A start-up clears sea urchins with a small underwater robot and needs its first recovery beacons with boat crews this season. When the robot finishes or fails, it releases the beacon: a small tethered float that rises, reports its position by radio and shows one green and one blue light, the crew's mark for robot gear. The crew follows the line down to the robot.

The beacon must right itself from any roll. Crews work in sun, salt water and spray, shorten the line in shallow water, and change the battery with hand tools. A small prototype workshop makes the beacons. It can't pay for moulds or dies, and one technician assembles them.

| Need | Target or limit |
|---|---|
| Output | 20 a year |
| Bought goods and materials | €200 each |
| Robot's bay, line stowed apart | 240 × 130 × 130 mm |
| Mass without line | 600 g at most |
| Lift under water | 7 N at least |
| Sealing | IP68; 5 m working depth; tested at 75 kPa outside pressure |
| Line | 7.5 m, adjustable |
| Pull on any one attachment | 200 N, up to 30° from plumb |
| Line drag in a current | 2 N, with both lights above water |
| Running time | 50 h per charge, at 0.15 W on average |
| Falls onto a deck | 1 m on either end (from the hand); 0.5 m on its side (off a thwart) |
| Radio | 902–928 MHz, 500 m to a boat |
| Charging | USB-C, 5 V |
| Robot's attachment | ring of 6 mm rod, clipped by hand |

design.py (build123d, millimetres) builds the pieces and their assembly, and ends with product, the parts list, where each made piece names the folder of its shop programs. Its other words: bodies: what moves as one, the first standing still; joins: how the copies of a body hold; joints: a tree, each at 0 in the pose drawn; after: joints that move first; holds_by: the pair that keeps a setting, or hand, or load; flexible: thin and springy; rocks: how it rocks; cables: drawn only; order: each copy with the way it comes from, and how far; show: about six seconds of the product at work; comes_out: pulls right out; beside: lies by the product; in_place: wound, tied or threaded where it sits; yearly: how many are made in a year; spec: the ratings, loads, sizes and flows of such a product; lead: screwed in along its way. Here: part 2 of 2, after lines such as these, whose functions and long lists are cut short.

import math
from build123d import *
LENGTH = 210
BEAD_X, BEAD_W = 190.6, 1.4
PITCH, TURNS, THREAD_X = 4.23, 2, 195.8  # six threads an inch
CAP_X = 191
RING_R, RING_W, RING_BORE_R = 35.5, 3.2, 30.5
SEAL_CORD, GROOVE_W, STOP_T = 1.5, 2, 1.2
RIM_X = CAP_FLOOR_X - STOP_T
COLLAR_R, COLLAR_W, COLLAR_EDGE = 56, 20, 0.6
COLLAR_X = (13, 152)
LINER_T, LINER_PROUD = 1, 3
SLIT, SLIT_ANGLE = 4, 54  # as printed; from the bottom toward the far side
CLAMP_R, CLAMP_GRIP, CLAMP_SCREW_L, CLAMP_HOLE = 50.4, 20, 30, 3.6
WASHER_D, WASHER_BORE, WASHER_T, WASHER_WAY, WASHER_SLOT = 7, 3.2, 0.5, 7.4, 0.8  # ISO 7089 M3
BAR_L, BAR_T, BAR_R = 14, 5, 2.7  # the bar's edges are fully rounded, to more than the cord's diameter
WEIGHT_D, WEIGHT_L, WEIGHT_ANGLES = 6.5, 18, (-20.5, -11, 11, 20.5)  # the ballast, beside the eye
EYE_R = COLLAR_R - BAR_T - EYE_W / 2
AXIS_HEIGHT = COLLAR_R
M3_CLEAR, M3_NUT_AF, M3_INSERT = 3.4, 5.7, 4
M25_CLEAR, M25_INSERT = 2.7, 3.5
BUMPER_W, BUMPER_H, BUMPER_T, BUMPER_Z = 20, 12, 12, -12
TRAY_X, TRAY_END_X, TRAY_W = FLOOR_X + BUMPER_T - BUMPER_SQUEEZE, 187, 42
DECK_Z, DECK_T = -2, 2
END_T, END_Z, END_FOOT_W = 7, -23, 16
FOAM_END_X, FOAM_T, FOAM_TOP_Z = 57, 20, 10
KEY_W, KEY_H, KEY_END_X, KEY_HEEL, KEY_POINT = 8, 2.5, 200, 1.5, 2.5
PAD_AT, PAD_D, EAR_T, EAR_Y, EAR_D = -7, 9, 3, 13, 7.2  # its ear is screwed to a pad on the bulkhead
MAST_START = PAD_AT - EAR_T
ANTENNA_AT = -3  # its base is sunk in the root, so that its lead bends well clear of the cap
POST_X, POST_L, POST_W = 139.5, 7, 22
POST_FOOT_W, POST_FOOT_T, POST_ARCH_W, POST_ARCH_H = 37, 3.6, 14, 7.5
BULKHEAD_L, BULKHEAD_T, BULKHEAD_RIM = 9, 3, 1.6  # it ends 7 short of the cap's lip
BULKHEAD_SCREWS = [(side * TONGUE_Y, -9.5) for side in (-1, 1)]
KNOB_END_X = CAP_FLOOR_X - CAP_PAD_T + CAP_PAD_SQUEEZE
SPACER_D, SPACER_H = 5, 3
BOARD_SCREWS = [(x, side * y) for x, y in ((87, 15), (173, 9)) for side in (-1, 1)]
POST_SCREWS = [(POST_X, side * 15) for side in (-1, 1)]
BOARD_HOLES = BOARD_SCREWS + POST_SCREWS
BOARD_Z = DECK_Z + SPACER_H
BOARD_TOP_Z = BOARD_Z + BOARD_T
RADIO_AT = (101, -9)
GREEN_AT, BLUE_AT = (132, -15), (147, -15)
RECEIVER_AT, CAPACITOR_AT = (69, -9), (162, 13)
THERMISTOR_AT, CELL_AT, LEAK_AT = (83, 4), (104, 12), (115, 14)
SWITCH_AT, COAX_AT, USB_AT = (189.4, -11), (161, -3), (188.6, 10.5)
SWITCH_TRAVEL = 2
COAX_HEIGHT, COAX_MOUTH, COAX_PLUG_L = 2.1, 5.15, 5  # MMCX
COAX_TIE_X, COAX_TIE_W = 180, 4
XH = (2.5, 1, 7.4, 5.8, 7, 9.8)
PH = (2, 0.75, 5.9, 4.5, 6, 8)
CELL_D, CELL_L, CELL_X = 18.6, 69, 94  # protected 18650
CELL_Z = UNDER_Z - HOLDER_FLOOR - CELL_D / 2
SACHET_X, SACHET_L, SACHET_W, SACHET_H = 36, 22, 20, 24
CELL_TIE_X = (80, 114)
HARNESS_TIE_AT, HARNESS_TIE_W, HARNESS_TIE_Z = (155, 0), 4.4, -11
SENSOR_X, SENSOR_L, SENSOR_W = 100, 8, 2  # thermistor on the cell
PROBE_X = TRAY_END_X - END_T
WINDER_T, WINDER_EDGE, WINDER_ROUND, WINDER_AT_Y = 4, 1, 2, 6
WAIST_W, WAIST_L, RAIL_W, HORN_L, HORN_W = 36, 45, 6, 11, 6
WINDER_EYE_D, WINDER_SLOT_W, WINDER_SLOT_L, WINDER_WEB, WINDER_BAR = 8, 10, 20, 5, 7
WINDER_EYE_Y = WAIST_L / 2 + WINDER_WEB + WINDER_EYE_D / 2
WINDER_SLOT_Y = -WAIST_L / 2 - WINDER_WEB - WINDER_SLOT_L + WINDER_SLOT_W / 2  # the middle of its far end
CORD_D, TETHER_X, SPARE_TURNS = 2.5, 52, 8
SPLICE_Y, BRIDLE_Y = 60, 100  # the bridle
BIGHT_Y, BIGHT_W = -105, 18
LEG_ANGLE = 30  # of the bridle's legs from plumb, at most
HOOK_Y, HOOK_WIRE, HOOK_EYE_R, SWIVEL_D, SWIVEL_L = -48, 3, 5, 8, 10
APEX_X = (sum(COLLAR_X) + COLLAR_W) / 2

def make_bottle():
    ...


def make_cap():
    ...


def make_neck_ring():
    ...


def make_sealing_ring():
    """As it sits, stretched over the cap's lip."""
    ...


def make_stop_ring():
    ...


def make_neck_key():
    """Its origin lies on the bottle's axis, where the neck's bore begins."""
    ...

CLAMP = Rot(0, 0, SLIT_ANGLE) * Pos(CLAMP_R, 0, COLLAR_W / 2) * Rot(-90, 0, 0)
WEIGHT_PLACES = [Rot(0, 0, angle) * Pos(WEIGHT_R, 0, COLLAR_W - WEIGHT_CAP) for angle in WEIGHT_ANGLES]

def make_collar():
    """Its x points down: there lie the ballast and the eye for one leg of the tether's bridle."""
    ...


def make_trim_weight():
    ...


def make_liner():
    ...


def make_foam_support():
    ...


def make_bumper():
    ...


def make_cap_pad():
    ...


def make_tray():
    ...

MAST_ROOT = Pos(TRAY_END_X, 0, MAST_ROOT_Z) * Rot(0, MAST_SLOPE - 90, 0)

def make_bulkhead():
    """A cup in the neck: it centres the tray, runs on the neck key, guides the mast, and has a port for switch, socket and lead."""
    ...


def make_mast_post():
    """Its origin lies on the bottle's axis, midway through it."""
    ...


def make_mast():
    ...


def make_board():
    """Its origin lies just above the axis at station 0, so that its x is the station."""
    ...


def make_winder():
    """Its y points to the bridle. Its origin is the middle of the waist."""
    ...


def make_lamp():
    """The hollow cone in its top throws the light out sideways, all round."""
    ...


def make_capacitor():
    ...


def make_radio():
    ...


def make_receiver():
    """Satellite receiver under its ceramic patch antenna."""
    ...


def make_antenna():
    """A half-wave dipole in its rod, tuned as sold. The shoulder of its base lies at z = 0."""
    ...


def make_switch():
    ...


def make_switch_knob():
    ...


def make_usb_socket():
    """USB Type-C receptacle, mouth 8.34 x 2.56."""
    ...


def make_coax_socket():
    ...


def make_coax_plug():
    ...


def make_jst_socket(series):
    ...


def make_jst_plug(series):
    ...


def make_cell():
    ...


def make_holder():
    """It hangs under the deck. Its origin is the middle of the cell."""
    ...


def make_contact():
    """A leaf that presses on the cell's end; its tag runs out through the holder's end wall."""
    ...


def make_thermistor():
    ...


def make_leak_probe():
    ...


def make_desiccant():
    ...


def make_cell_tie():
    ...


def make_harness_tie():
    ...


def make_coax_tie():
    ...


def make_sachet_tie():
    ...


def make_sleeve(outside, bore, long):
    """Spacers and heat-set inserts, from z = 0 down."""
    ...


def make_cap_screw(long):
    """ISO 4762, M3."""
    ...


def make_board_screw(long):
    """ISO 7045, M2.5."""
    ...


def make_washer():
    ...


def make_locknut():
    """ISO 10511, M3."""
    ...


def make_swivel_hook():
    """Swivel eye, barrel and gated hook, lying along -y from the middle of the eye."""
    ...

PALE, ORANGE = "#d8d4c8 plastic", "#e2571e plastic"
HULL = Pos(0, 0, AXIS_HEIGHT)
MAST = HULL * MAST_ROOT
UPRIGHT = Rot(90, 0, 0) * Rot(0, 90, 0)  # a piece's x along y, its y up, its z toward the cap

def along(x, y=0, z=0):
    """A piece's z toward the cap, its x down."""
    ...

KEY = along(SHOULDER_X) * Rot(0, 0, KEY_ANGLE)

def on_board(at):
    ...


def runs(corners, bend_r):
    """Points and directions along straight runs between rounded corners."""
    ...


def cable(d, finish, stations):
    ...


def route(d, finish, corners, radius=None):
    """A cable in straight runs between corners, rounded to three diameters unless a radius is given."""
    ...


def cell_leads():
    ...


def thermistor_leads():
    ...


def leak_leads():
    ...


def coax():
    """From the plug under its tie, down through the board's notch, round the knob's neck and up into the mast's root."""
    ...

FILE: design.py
def tether():
    """A bridle from both eyes to the winder keeps the float level and draws each collar inward, never off its end."""
    eye_z, floor_z, bend_r = -EYE_R, SWIVEL_D / 2 - AXIS_HEIGHT, (WINDER_T + CORD_D) / 2
    under_z = CORD_D / 2 - AXIS_HEIGHT
    mid_z, over_z, head_y, foot_y = under_z + bend_r, under_z + 2 * bend_r, WINDER_AT_Y + WINDER_EYE_Y, WINDER_AT_Y + WINDER_SLOT_Y
    cords = []
    for x, inward in zip(COLLAR_X, (1, -1)):
        near, far, splice = x - 9, x + COLLAR_W + 9, (x + COLLAR_W / 2 + 6 * inward, SPLICE_Y, floor_z)
        loop = [splice, (near, 26, eye_z), (near, 0, eye_z), (far, 0, eye_z), (far, 26, eye_z), splice]
        eye_x, out_x = APEX_X - inward * CORD_D / 2, APEX_X - inward * 6
        top_splice = (out_x, head_y + 28, mid_z)
        leg = [splice, (splice[0] + 24 * inward, BRIDLE_Y, floor_z), (out_x, BRIDLE_Y, mid_z), top_splice]
        eye = [top_splice, (eye_x, head_y + 14, over_z), (eye_x, head_y + 1, over_z), (eye_x, head_y + 1, under_z), (eye_x, head_y + 14, under_z), top_splice]
        cords += [route(CORD_D, ORANGE, loop), route(CORD_D, ORANGE, leg), route(CORD_D, ORANGE, eye, radius=bend_r)]
    # the line is tied in the winder's eye, wound on its waist and taken round the bar in its foot
    side_x, pitch = (WAIST_W + CORD_D) / 2 + 0.4, WAIST_L / (SPARE_TURNS + 1)
    line = [(APEX_X - 8, head_y - 4, under_z), (APEX_X, head_y - 2, under_z), (APEX_X, head_y - 2, over_z)]
    for turn in range(SPARE_TURNS):
        y = WINDER_AT_Y + WAIST_L / 2 - pitch * (turn + 1)
        line += [(APEX_X + side_x, y, over_z), (APEX_X + side_x, y, under_z),
                 (APEX_X - side_x, y - pitch / 2, under_z), (APEX_X - side_x, y - pitch / 2, over_z)]
    slot_y, end_y = foot_y - 2, foot_y - WINDER_SLOT_W / 2 - WINDER_BAR - CORD_D
    line += [(APEX_X - 2, slot_y + 8, over_z), (APEX_X - 2, slot_y + 8, under_z), (APEX_X - 2, end_y, under_z), (APEX_X - 2, end_y, over_z),
             (APEX_X + 2, slot_y, over_z), (APEX_X + 2, slot_y, under_z), (APEX_X + 2, end_y - 8, under_z)]
    hook_y, round_wire = HOOK_Y - HOOK_EYE_R, (HOOK_WIRE + CORD_D) / 2
    hook_splice, back_x = (TETHER_X, hook_y - 18, floor_z), TETHER_X + BIGHT_W
    bight = [line[-1], (APEX_X + 2, end_y - 16, under_z), (back_x, end_y - 30, under_z), (back_x, BIGHT_Y, under_z), (TETHER_X, BIGHT_Y, under_z), hook_splice]
    wrap = [(TETHER_X, hook_y + y, floor_z + side * round_wire) for y, side in ((-6, 1), (round_wire, 1), (round_wire, -1), (-6, -1))]
    return [*cords, cable(CORD_D, ORANGE, runs(line, bend_r)[:-1] + runs(bight, 3.3 * CORD_D)),
            route(CORD_D, ORANGE, [hook_splice, *wrap, hook_splice], radius=round_wire)]


def copies(name, count):
    return [f"{name}-{k + 1}" for k in range(count)]


if __name__ == "__main__":
    collar, liner, foam, weight = make_collar(), make_liner(), make_foam_support(), make_trim_weight()
    clamp_screw, short_screw, locknut = make_cap_screw(CLAMP_SCREW_L), make_cap_screw(8), make_locknut()
    board_screw, post_screw, washer = make_board_screw(8), make_board_screw(12), make_washer()
    board_insert, end_insert = make_sleeve(M25_INSERT, 2.5, 4), make_sleeve(M3_INSERT, 3, 4)
    spacer, lamp, contact, cell_tie = make_sleeve(SPACER_D, M25_CLEAR, SPACER_H), make_lamp(), make_contact(), make_cell_tie()
    sensor_socket, sensor_plug = make_jst_socket(PH), make_jst_plug(PH)
    assembly = Compound(children=[
        along(0) * make_bottle(),  # Bottle-1
        along(CAP_X) * make_cap(),  # Cap-1
        along(BEAD_X - RING_W) * make_neck_ring(),  # Neck ring-1
        along(RIM_X + STOP_T / 2) * make_sealing_ring(),  # Sealing ring-1
        along(RIM_X) * make_stop_ring(),  # Stop ring-1
        KEY * make_neck_key(),  # Neck key-1
        *[along(x) * collar for x in COLLAR_X],  # Collar
        *[along(x + side * LINER_PROUD) * Rot(0, 0, SLIT_ANGLE) * liner for x, side in zip(COLLAR_X, (1, -1))],  # Liner
        *[along(x) * place * weight for x in COLLAR_X for place in WEIGHT_PLACES],  # Trim weight
        *[along(x) * CLAMP * Pos(0, 0, z) * washer for z in (CLAMP_GRIP / 2, -CLAMP_GRIP / 2 - WASHER_T) for x in COLLAR_X],  # Washer
        *[along(x) * CLAMP * Pos(0, 0, CLAMP_GRIP / 2 + WASHER_T) * clamp_screw for x in COLLAR_X],  # Clamp screw
        *[along(x) * CLAMP * Pos(0, 0, -CLAMP_GRIP / 2 - WASHER_T) * Rot(180, 0, 30) * locknut for x in COLLAR_X],  # Locknut
        *[HULL * Pos(FOAM_END_X - k * FOAM_T, 0, 0) * UPRIGHT * foam for k in (2, 1)],  # Foam support
        HULL * make_tray(),  # Tray-1
        along(TRAY_X - BUMPER_T, 0, BUMPER_Z) * make_bumper(),  # Bumper-1
        *[HULL * Pos(x, y, DECK_Z) * board_insert for x, y in BOARD_HOLES],  # Board insert
        *[along(TRAY_END_X, y, z) * end_insert for y, z in BULKHEAD_SCREWS],  # End insert
        HULL * Pos(CELL_X, 0, CELL_Z) * make_holder(),  # Cell holder-1
        *[HULL * Pos(CELL_X, 0, CELL_Z) * Rot(0, 0, turn) * contact for turn in (0, 180)],  # Holder contact
        along(CELL_X - CELL_L / 2, 0, CELL_Z) * make_cell(),  # Cell-1
        HULL * Pos(SENSOR_X, CELL_D / 2, CELL_Z) * make_thermistor(),  # Thermistor-1
        HULL * Pos(PROBE_X, 0, END_Z) * make_leak_probe(),  # Leak probe-1
        HULL * Pos(SACHET_X, 0, DECK_Z) * make_desiccant(),  # Desiccant-1
        *[HULL * Pos(x, 0, 0) * UPRIGHT * cell_tie for x in CELL_TIE_X],  # Cell tie
        HULL * Pos(*HARNESS_TIE_AT, 0) * UPRIGHT * make_harness_tie(),  # Harness tie-1
        HULL * Pos(SACHET_X, 0, 0) * Rot(90, 0, 0) * make_sachet_tie(),  # Sachet tie-1
        *[HULL * Pos(x, y, BOARD_Z) * spacer for x, y in BOARD_HOLES],  # Spacer
        HULL * Pos(0, 0, BOARD_Z) * make_board(),  # Board-1
        *[on_board(at) * board_screw for at in BOARD_SCREWS],  # Board screw
        HULL * Pos(POST_X, 0, 0) * make_mast_post(),  # Mast post-1
        *[on_board(at) * Pos(0, 0, POST_FOOT_T) * post_screw for at in POST_SCREWS],  # Post screw
        on_board(RADIO_AT) * make_radio(),  # Radio module-1
        on_board(RECEIVER_AT) * make_receiver(),  # Position receiver-1
        on_board(GREEN_AT) * lamp,  # Green LED-1
        on_board(BLUE_AT) * lamp,  # Blue LED-1
        on_board(CAPACITOR_AT) * make_capacitor(),  # Capacitor-1
        on_board(SWITCH_AT) * make_switch(),  # Switch-1
        on_board(SWITCH_AT) * Pos(0, SWITCH_TRAVEL / 2, 0) * make_switch_knob(),  # Switch knob-1
        on_board(USB_AT) * make_usb_socket(),  # Charging socket-1
        on_board(COAX_AT) * make_coax_socket(),  # Coax socket-1
        on_board(COAX_AT) * Pos(COAX_MOUTH, 0, COAX_HEIGHT) * Rot(0, 90, 0) * make_coax_plug(),  # Coax plug-1
        HULL * Pos(COAX_TIE_X, COAX_AT[1], 0) * UPRIGHT * make_coax_tie(),  # Coax tie-1
        on_board(CELL_AT) * make_jst_socket(XH),  # Cell socket-1
        on_board(CELL_AT) * make_jst_plug(XH),  # Cell plug-1
        *[on_board(at) * sensor_socket for at in (THERMISTOR_AT, LEAK_AT)],  # Sensor socket
        *[on_board(at) * sensor_plug for at in (THERMISTOR_AT, LEAK_AT)],  # Sensor plug
        HULL * Pos(TRAY_END_X, 0, 0) * make_bulkhead(),  # Bulkhead-1
        *[along(TRAY_END_X + BULKHEAD_T, y, z) * short_screw for y, z in BULKHEAD_SCREWS],  # Bulkhead screw
        along(KNOB_END_X, 0, BUMPER_Z) * make_cap_pad(),  # Cap pad-1
        MAST * Pos(0, EAR_Y, PAD_AT) * Rot(180, 0, 0) * end_insert,  # Mast insert-1
        MAST * make_mast(),  # Mast-1
        MAST * Pos(0, 0, ANTENNA_AT) * make_antenna(),  # Antenna-1
        MAST * Pos(0, EAR_Y, MAST_START) * Rot(180, 0, 0) * short_screw,  # Mast screw-1
        Pos(APEX_X, WINDER_AT_Y, CORD_D + WINDER_T) * Rot(0, 180, 0) * make_winder(),  # Winder-1
        Pos(TETHER_X, HOOK_Y, SWIVEL_D / 2) * Rot(0, 0, 180) * make_swivel_hook(),  # Swivel hook-1
    ])

UP, DOWN, MOUTH, BASE = [0, 0, 1], [0, 0, -1], [1, 0, 0], [-1, 0, 0]
TO_ROOT = list(-Plane(MAST_ROOT).z_dir)
TO_HEAD = list(Plane(along(0) * CLAMP).z_dir)
TO_NUT = [-v for v in TO_HEAD]
TO_RIM = list(Plane(along(0) * CLAMP).x_dir)
OFF_WALL = list(-KEY_H * Plane(KEY).x_dir)
WEIGHTS = copies("Trim weight", 2 * len(WEIGHT_ANGLES))
SOLDERED = ["Radio module-1", "Position receiver-1", "Green LED-1", "Blue LED-1", "Capacitor-1", "Charging socket-1", "Coax socket-1",
            "Cell socket-1", *copies("Sensor socket", 2)]
HOLDER = "18650 cell holder with leaf contacts"
SWITCH = "slide switch OS102011MA1Q, SPDT, right angle, 12 V 0.1 A"
TIE = {"bought": "releasable cable tie 3.6 x 150", "finish": "#e4e2d8 plastic", "material": "PA6", "grams": 0.5, "flexible": True}

product = {
    "name": "Bottle recovery beacon",
    "yearly": 20,
    "pieces": {
        "Collar": {"folder": "collar", "material": "ASA", "finish": "black paint"},
        "Liner": {"folder": "liner", "material": "rubber EPDM", "finish": "black rubber"},
        "Stop ring": {"folder": "stop_ring", "material": "acetal (POM)", "finish": "white plastic", "flexible": True},
        "Neck key": {"folder": "neck_key", "material": "PETG", "finish": "#45453f plastic"},
        "Winder": {"folder": "winder", "material": "ASA", "finish": "black plastic"},
        "Foam support": {"folder": "foam_support", "material": "foam", "finish": "#1c222c foam"},
        "Bumper": {"folder": "bumper", "material": "foam", "finish": "#1c222c foam"},
        "Cap pad": {"folder": "cap_pad", "material": "foam", "finish": "#1c222c foam"},
        "Trim weight": {"folder": "trim_weight", "material": "stainless steel 316", "finish": "stainless steel"},
        "Tray": {"folder": "tray", "material": "PETG", "finish": "#45453f plastic"},
        "Bulkhead": {"folder": "bulkhead", "material": "PETG", "finish": "#45453f plastic"},
        "Mast": {"folder": "mast", "material": "PETG", "finish": "#1f5c96 plastic"},
        "Mast post": {"folder": "mast_post", "material": "PETG", "finish": "#45453f plastic"},
        "Board": {"folder": "board", "material": "FR4", "finish": "black plastic"},
        "Bottle": {"bought": "wide-mouth drinking bottle 1 l, neck 63-415", "finish": "clear", "material": "copolyester", "grams": 148},
        "Cap": {"bought": "ribbed screw cap 63-415, sold with the bottle", "finish": "#6b8422 plastic", "material": "PP", "grams": 18},
        "Neck ring": {"bought": "neck ring 63, sold with the bottle", "finish": "#6b8422 plastic", "material": "LDPE", "grams": 4},
        "Sealing ring": {"bought": "O-ring 51 x 1.5, EPDM 50 Shore A", "finish": "black rubber", "material": "rubber EPDM", "grams": 0.35},
        "Clamp screw": {"bought": f"ISO4762 M3x{CLAMP_SCREW_L}", "finish": "stainless steel", "material": "stainless steel 316"},
        "Locknut": {"bought": "ISO10511 M3", "finish": "stainless steel", "material": "stainless steel 316"},
        "Washer": {"bought": "ISO7089 M3", "finish": "stainless steel", "material": "stainless steel 316"},
        "Mast screw": {"bought": "ISO4762 M3x8", "finish": "stainless steel", "material": "stainless steel 316"},
        "Post screw": {"bought": "ISO7045 M2.5x12 with locking patch", "finish": "stainless steel", "material": "stainless steel 316"},
        "Bulkhead screw": {"bought": "ISO4762 M3x8 with locking patch", "finish": "stainless steel", "material": "stainless steel 316"},
        "Board screw": {"bought": "ISO7045 M2.5x8 with locking patch", "finish": "stainless steel", "material": "stainless steel 316"},
        "Board insert": {"bought": "INSERT M2.5x4"},
        "End insert": {"bought": "INSERT M3x4"},
        "Mast insert": {"bought": "INSERT M3x4"},
        "Spacer": {"bought": "nylon spacer 5 x 2.7 x 3", "finish": "white plastic", "material": "PA6", "grams": 0.05},
        "Cell": {"bought": "protected lithium-ion cell 18650, 3.7 V 2500 mAh", "finish": "#8fcf7a plastic", "grams": 48},
        "Cell holder": {"bought": HOLDER, "finish": "black plastic", "material": "PA6", "grams": 7},
        "Holder contact": {"bought": HOLDER, "finish": "nickel", "material": "phosphor bronze", "grams": 0.3, "flexible": True},
        "Thermistor": {"bought": "NTC thermistor 10k, B 3435 K, with leads", "finish": "black plastic", "grams": 0.3},
        "Leak probe": {"bought": "self-adhesive leak sensor probe with sponge tip and leads", "finish": "#c9b45a plastic", "grams": 0.5},
        "Desiccant": {"bought": "silica gel sachet 5 g", "finish": "#d9d2c8 fabric", "material": "fabric", "grams": 5},
        "Cell tie": TIE,
        "Harness tie": TIE,
        "Sachet tie": TIE,
        "Coax tie": {**TIE, "flexible": False},
        "Radio module": {"bought": "radio module RFM95W-915S2, 3.3 V 0.4 W", "finish": "#e0a060 plastic", "grams": 2},
        "Position receiver": {"bought": "GPS module L80-R with patch antenna, 3.3 V 25 mA", "finish": "#b9b2a6 plastic", "grams": 6},
        "Antenna": {"bought": "half-wave dipole rod antenna 902 to 928 MHz, 50 ohm, with 225 mm lead of 1.37 coax", "finish": "dark grey plastic", "grams": 12},
        "Green LED": {"bought": "LED lamp 5 mm green, side-emitting cone lens, 3 V 20 mA", "finish": "#10e070 plastic", "grams": 0.3},
        "Blue LED": {"bought": "LED lamp 5 mm blue, side-emitting cone lens, 3 V 20 mA", "finish": "#2038ff plastic", "grams": 0.3},
        "Capacitor": {"bought": "electrolytic capacitor 1000 uF 10 V, 10 x 12.5", "finish": "#24302c plastic", "grams": 1.6},
        "Switch": {"bought": SWITCH, "finish": "nickel", "grams": 0.6},
        "Switch knob": {"bought": SWITCH, "finish": "black plastic", "grams": 0.05},
        "Charging socket": {"bought": "USB-C socket USB4125, 5 V 3 A", "finish": "nickel", "grams": 0.6},
        "Coax socket": {"bought": "MMCX socket, right angle, 50 ohm", "finish": "gold", "grams": 0.6},
        "Coax plug": {"bought": "MMCX plug 50 ohm, sold fitted to the antenna's lead", "finish": "gold", "grams": 0.4},
        "Cell socket": {"bought": "JST XH socket B2B-XH-A, 3 A", "finish": "#e4e2d8 plastic", "grams": 0.3},
        "Cell plug": {"bought": "JST XH plug XHP-2, 3 A", "finish": "#e4e2d8 plastic", "grams": 0.2},
        "Sensor socket": {"bought": "JST PH socket B2B-PH-K, 2 A", "finish": "#e4e2d8 plastic", "grams": 0.2},
        "Sensor plug": {"bought": "JST PH plug PHR-2, 2 A", "finish": "#e4e2d8 plastic", "grams": 0.1},
        "Swivel hook": {"bought": "swivel snap hook 55 mm, 1 kN", "finish": "stainless steel", "material": "stainless steel 316", "grams": 9},
    },
    "bodies": {"hull": [], "cap": ["Cap-1", "Sealing ring-1", "Stop ring-1"], "knob": ["Switch knob-1"]},
    "joins": [
        ["Neck ring-1", "Bottle-1", "snap"], ["Stop ring-1", "Cap-1", "snap"], ["Neck key-1", "Bottle-1", "glue"],
        ["Sealing ring-1", "Cap-1", "press"],  # it is stretched over the cap's lip
        *[[collar, liner, "clamp"] for collar, liner in zip(copies("Collar", 2), copies("Liner", 2))],
        *[[liner, "Bottle-1", "clamp"] for liner in copies("Liner", 2)],
        *[[weight, copies("Collar", 2)[k // len(WEIGHT_ANGLES)], "glue"] for k, weight in enumerate(WEIGHTS)],
        *[[foam, "Tray-1", "press"] for foam in copies("Foam support", 2)],
        # The inserts are knurled and melted in
        *[[insert, "Tray-1", "press"] for insert in copies("Board insert", 6) + copies("End insert", 2)], ["Mast insert-1", "Bulkhead-1", "press"],
        ["Bumper-1", "Tray-1", "glue"], ["Cap pad-1", "Bulkhead-1", "glue"], ["Leak probe-1", "Tray-1", "glue"], ["Thermistor-1", "Cell holder-1", "glue"],
        *[[tie, piece, "tie"] for tie in copies("Cell tie", 2) for piece in ("Tray-1", "Cell holder-1")],
        ["Harness tie-1", "Tray-1", "tie"], ["Coax tie-1", "Board-1", "tie"], ["Sachet tie-1", "Tray-1", "tie"], ["Sachet tie-1", "Desiccant-1", "tie"],
        *[[part, "Board-1", "solder"] for part in [*SOLDERED, "Switch-1"]],
        # The plugs are held by the snap ring or friction lock that they are sold with
        ["Coax plug-1", "Coax socket-1", "press"], ["Cell plug-1", "Cell socket-1", "press"],
        *[[plug, socket, "press"] for plug, socket in zip(copies("Sensor plug", 2), copies("Sensor socket", 2))],
        ["Antenna-1", "Mast-1", "glue"],
    ],
    "joints": [
        {"name": "cap", "type": "screw", "on": "hull", "moves": "cap", "at": [RIM_X, 0, AXIS_HEIGHT], "axis": MOUTH, "pitch": PITCH,
         "range": [0, 1440], "comes_out": True, "holds_by": ["Sealing ring-1", "Bottle-1"]},
        {"name": "switch", "type": "slide", "on": "hull", "moves": "knob", "at": [*SWITCH_AT, AXIS_HEIGHT + BOARD_TOP_Z], "axis": [0, -1, 0],
         "range": [0, SWITCH_TRAVEL], "after": {"cap": 1440}},
    ],
    "beside": ["Winder-1", "Swivel hook-1"],
    "rocks": {"axis": MOUTH, "centre": [LENGTH / 2, 0, AXIS_HEIGHT], "range": [-180, 180]},
    # Cell rail, 3.0 to 4.2 V, 0.18 A at most: cell > two 0.2 mm2 leads > XH plug > 0.5 A resettable fuse > change-over transistor >
    #   soft-start transistor > lamps (11 and 9 mA, each switched by a transistor) and regulator. The slide switch carries only the
    #   soft start's gate current. A diode trips the fuse if the cell is put in backward; the cell's own protection cuts off at 2.5 V.
    # Logic rail, 3.3 V from a 0.6 A regulator: controller 5 mA, radio 120 mA while it sends, position receiver 25 mA while it
    #   tracks, on the controller's serial port; 40 mA on average in all. The radio sends position, cell voltage, inside temperature and leak.
    # Charging rail, 5 V 0.45 A at most from the USB-C socket behind the cap: 0.25 A to the charger, which reads the thermistor by two
    #   wires and a PH plug. The rail opens the change-over transistor and feeds the beacon through a diode, so the charge ends whether
    #   the beacon is on or off. Two small lamps show through the shoulder: red charging, green full, neither too hot or too cold.
    # The leak probe reaches the controller by two wires and a PH plug. The radio feeds the antenna through a pi network, which is
    #   trimmed afloat on the first unit, and the antenna's own lead and MMCX plug. Nothing is driven, so there is no stop button.
    "cables": [*cell_leads(), *thermistor_leads(), *leak_leads(), coax(), *tether()],
    "order": [
        {"group": "board", "steps": [
            {"put": ["Board-1"]},
            {"put": SOLDERED, "from": UP, "travel": 20},
            {"put": ["Switch-1", "Switch knob-1"], "from": UP, "travel": 15}]},
        {"group": "bulkhead", "steps": [
            {"put": ["Bulkhead-1"]},
            {"put": ["Mast insert-1"], "from": TO_ROOT, "travel": 15},
            {"put": ["Cap pad-1"], "from": MOUTH, "travel": 10}]},
        {"group": "mast", "steps": [
            {"put": ["Mast-1"]},
            {"put": ["Antenna-1"], "from": TO_ROOT, "travel": 180}]},
        {"group": "tray", "steps": [
            {"put": ["Tray-1"]},
            {"put": copies("Board insert", 6), "from": UP, "travel": 10},
            {"put": copies("End insert", 2), "from": MOUTH, "travel": 25},
            {"put": ["Bumper-1"], "from": BASE, "travel": 10},
            {"put": ["Cell holder-1", *copies("Holder contact", 2)], "from": DOWN, "travel": 30},
            {"put": ["Thermistor-1", "Leak probe-1"], "from": DOWN, "travel": 20},
            {"put": ["Cell-1"], "from": DOWN, "travel": 30},
            {"put": ["Desiccant-1"], "from": UP, "travel": 20},
            {"put": [*copies("Cell tie", 2), "Harness tie-1", "Sachet tie-1"], "in_place": "tied"},
            {"put": copies("Spacer", 6), "from": UP, "travel": 35},
            {"put": ["@board"], "from": UP, "travel": 35},
            {"put": ["Mast post-1"], "from": UP, "travel": 30},
            {"put": [*copies("Board screw", 4), *copies("Post screw", 2)], "from": UP, "travel": 35},
            {"put": ["Cell plug-1", *copies("Sensor plug", 2)], "from": UP, "travel": 25},
            {"put": ["@bulkhead"], "from": MOUTH, "travel": 25},
            {"put": copies("Bulkhead screw", 2), "from": MOUTH, "travel": 30},
            # On the bench the antenna's lead goes through the port, and is plugged and tied on the open board; the mast lies by on its lead
            {"put": ["Coax plug-1"], "from": MOUTH, "travel": 50},
            {"put": ["Coax tie-1"], "in_place": "tied"}]},
        *[{"group": name, "steps": [
            {"put": [collar]},
            {"put": weights, "from": MOUTH, "travel": 25}]}
          for name, collar, weights in (("base collar", "Collar-1", WEIGHTS[:len(WEIGHT_ANGLES)]), ("shoulder collar", "Collar-2", WEIGHTS[len(WEIGHT_ANGLES):]))],
        {"group": "cap", "steps": [
            {"put": ["Cap-1"]},
            {"put": ["Stop ring-1"], "from": BASE, "travel": 25},
            {"put": ["Sealing ring-1"], "from": BASE, "travel": 25}]},
        {"put": ["Bottle-1"]},
        {"put": ["Neck ring-1"], "from": MOUTH, "travel": 25},
        {"put": ["Neck key-1"], "path": [OFF_WALL, [30, 0, 0]]},
        # Each slice goes through the neck edgewise, is stood up behind the shoulder and pushed to the heel with a rod. The tray's nose
        # turns both square, and its fences push them home
        *[{"put": [foam], "path": [[0, 0, 15], [200, 0, 0]]} for foam in copies("Foam support", 2)],
        {"put": ["@tray"], "from": MOUTH, "travel": 210},
        {"put": ["@mast"], "from": TO_ROOT, "travel": 190},

        {"put": ["Mast screw-1"], "from": TO_ROOT, "travel": 30},  # then the lead is wound on the knob
        # The liners are wrapped on and the collars sprung open over them
        {"put": ["Liner-1"], "from": BASE, "travel": 45},
        {"put": ["Liner-2"], "from": MOUTH, "travel": 65},
        {"put": ["@base collar"], "from": BASE, "travel": 45},
        {"put": ["@shoulder collar"], "from": MOUTH, "travel": 65},
        {"put": copies("Washer", 4)[2:], "from": TO_RIM, "travel": 15},
        {"put": copies("Washer", 2), "from": TO_HEAD, "travel": 35},
        {"put": copies("Locknut", 2), "from": TO_NUT, "travel": 35},
        {"put": copies("Clamp screw", 2), "from": TO_HEAD, "travel": 50},
        {"put": ["Winder-1"], "from": [0, 1, 0], "travel": 110},
        {"put": ["Swivel hook-1"], "from": [0, -1, 0], "travel": 75},
        {"put": ["@cap"], "from": MOUTH, "travel": 20, "lead": PITCH, "at": [RIM_X, 0, AXIS_HEIGHT]},
    ],
    "show": [
        {"move": {"cap": 1440}, "seconds": 1.2},
        {"move": {"switch": SWITCH_TRAVEL}, "seconds": 0.3},
        {"move": {"switch": 0}, "seconds": 0.3},
        {"light": True, "seconds": 0.3},
        {"move": {"cap": 0}, "seconds": 1.2},
        {"move": {"rock": 25}, "seconds": 0.7},
        {"move": {"rock": -18}, "seconds": 0.9},
        {"move": {"rock": 9}, "seconds": 0.7},
        {"move": {"rock": 0}, "seconds": 0.5},
    ],
    # 420 g afloat, an estimate from the draft, and 10 g of hook. Loads: the tether's proof load in either leg, and 75 kPa of water on the cap.
    "spec": {"size": [LENGTH, 2 * COLLAR_R, 2 * COLLAR_R], "grams": 430, "volts": 3.7, "watts": 0.15, "ip": 68, "run_hours": 50,
             "loads": [*[{"on": collar, "newtons": 200, "way": list(Vector(DOWN).rotate(Axis.Y, lean)), "at": [x + COLLAR_W / 2, 0, BAR_T]}
                         for collar, x, lean in zip(copies("Collar", 2), COLLAR_X, (-LEG_ANGLE, LEG_ANGLE))],
                       {"on": "Cap-1", "newtons": 200, "way": BASE, "at": [LENGTH, 0, AXIS_HEIGHT]}]},
}
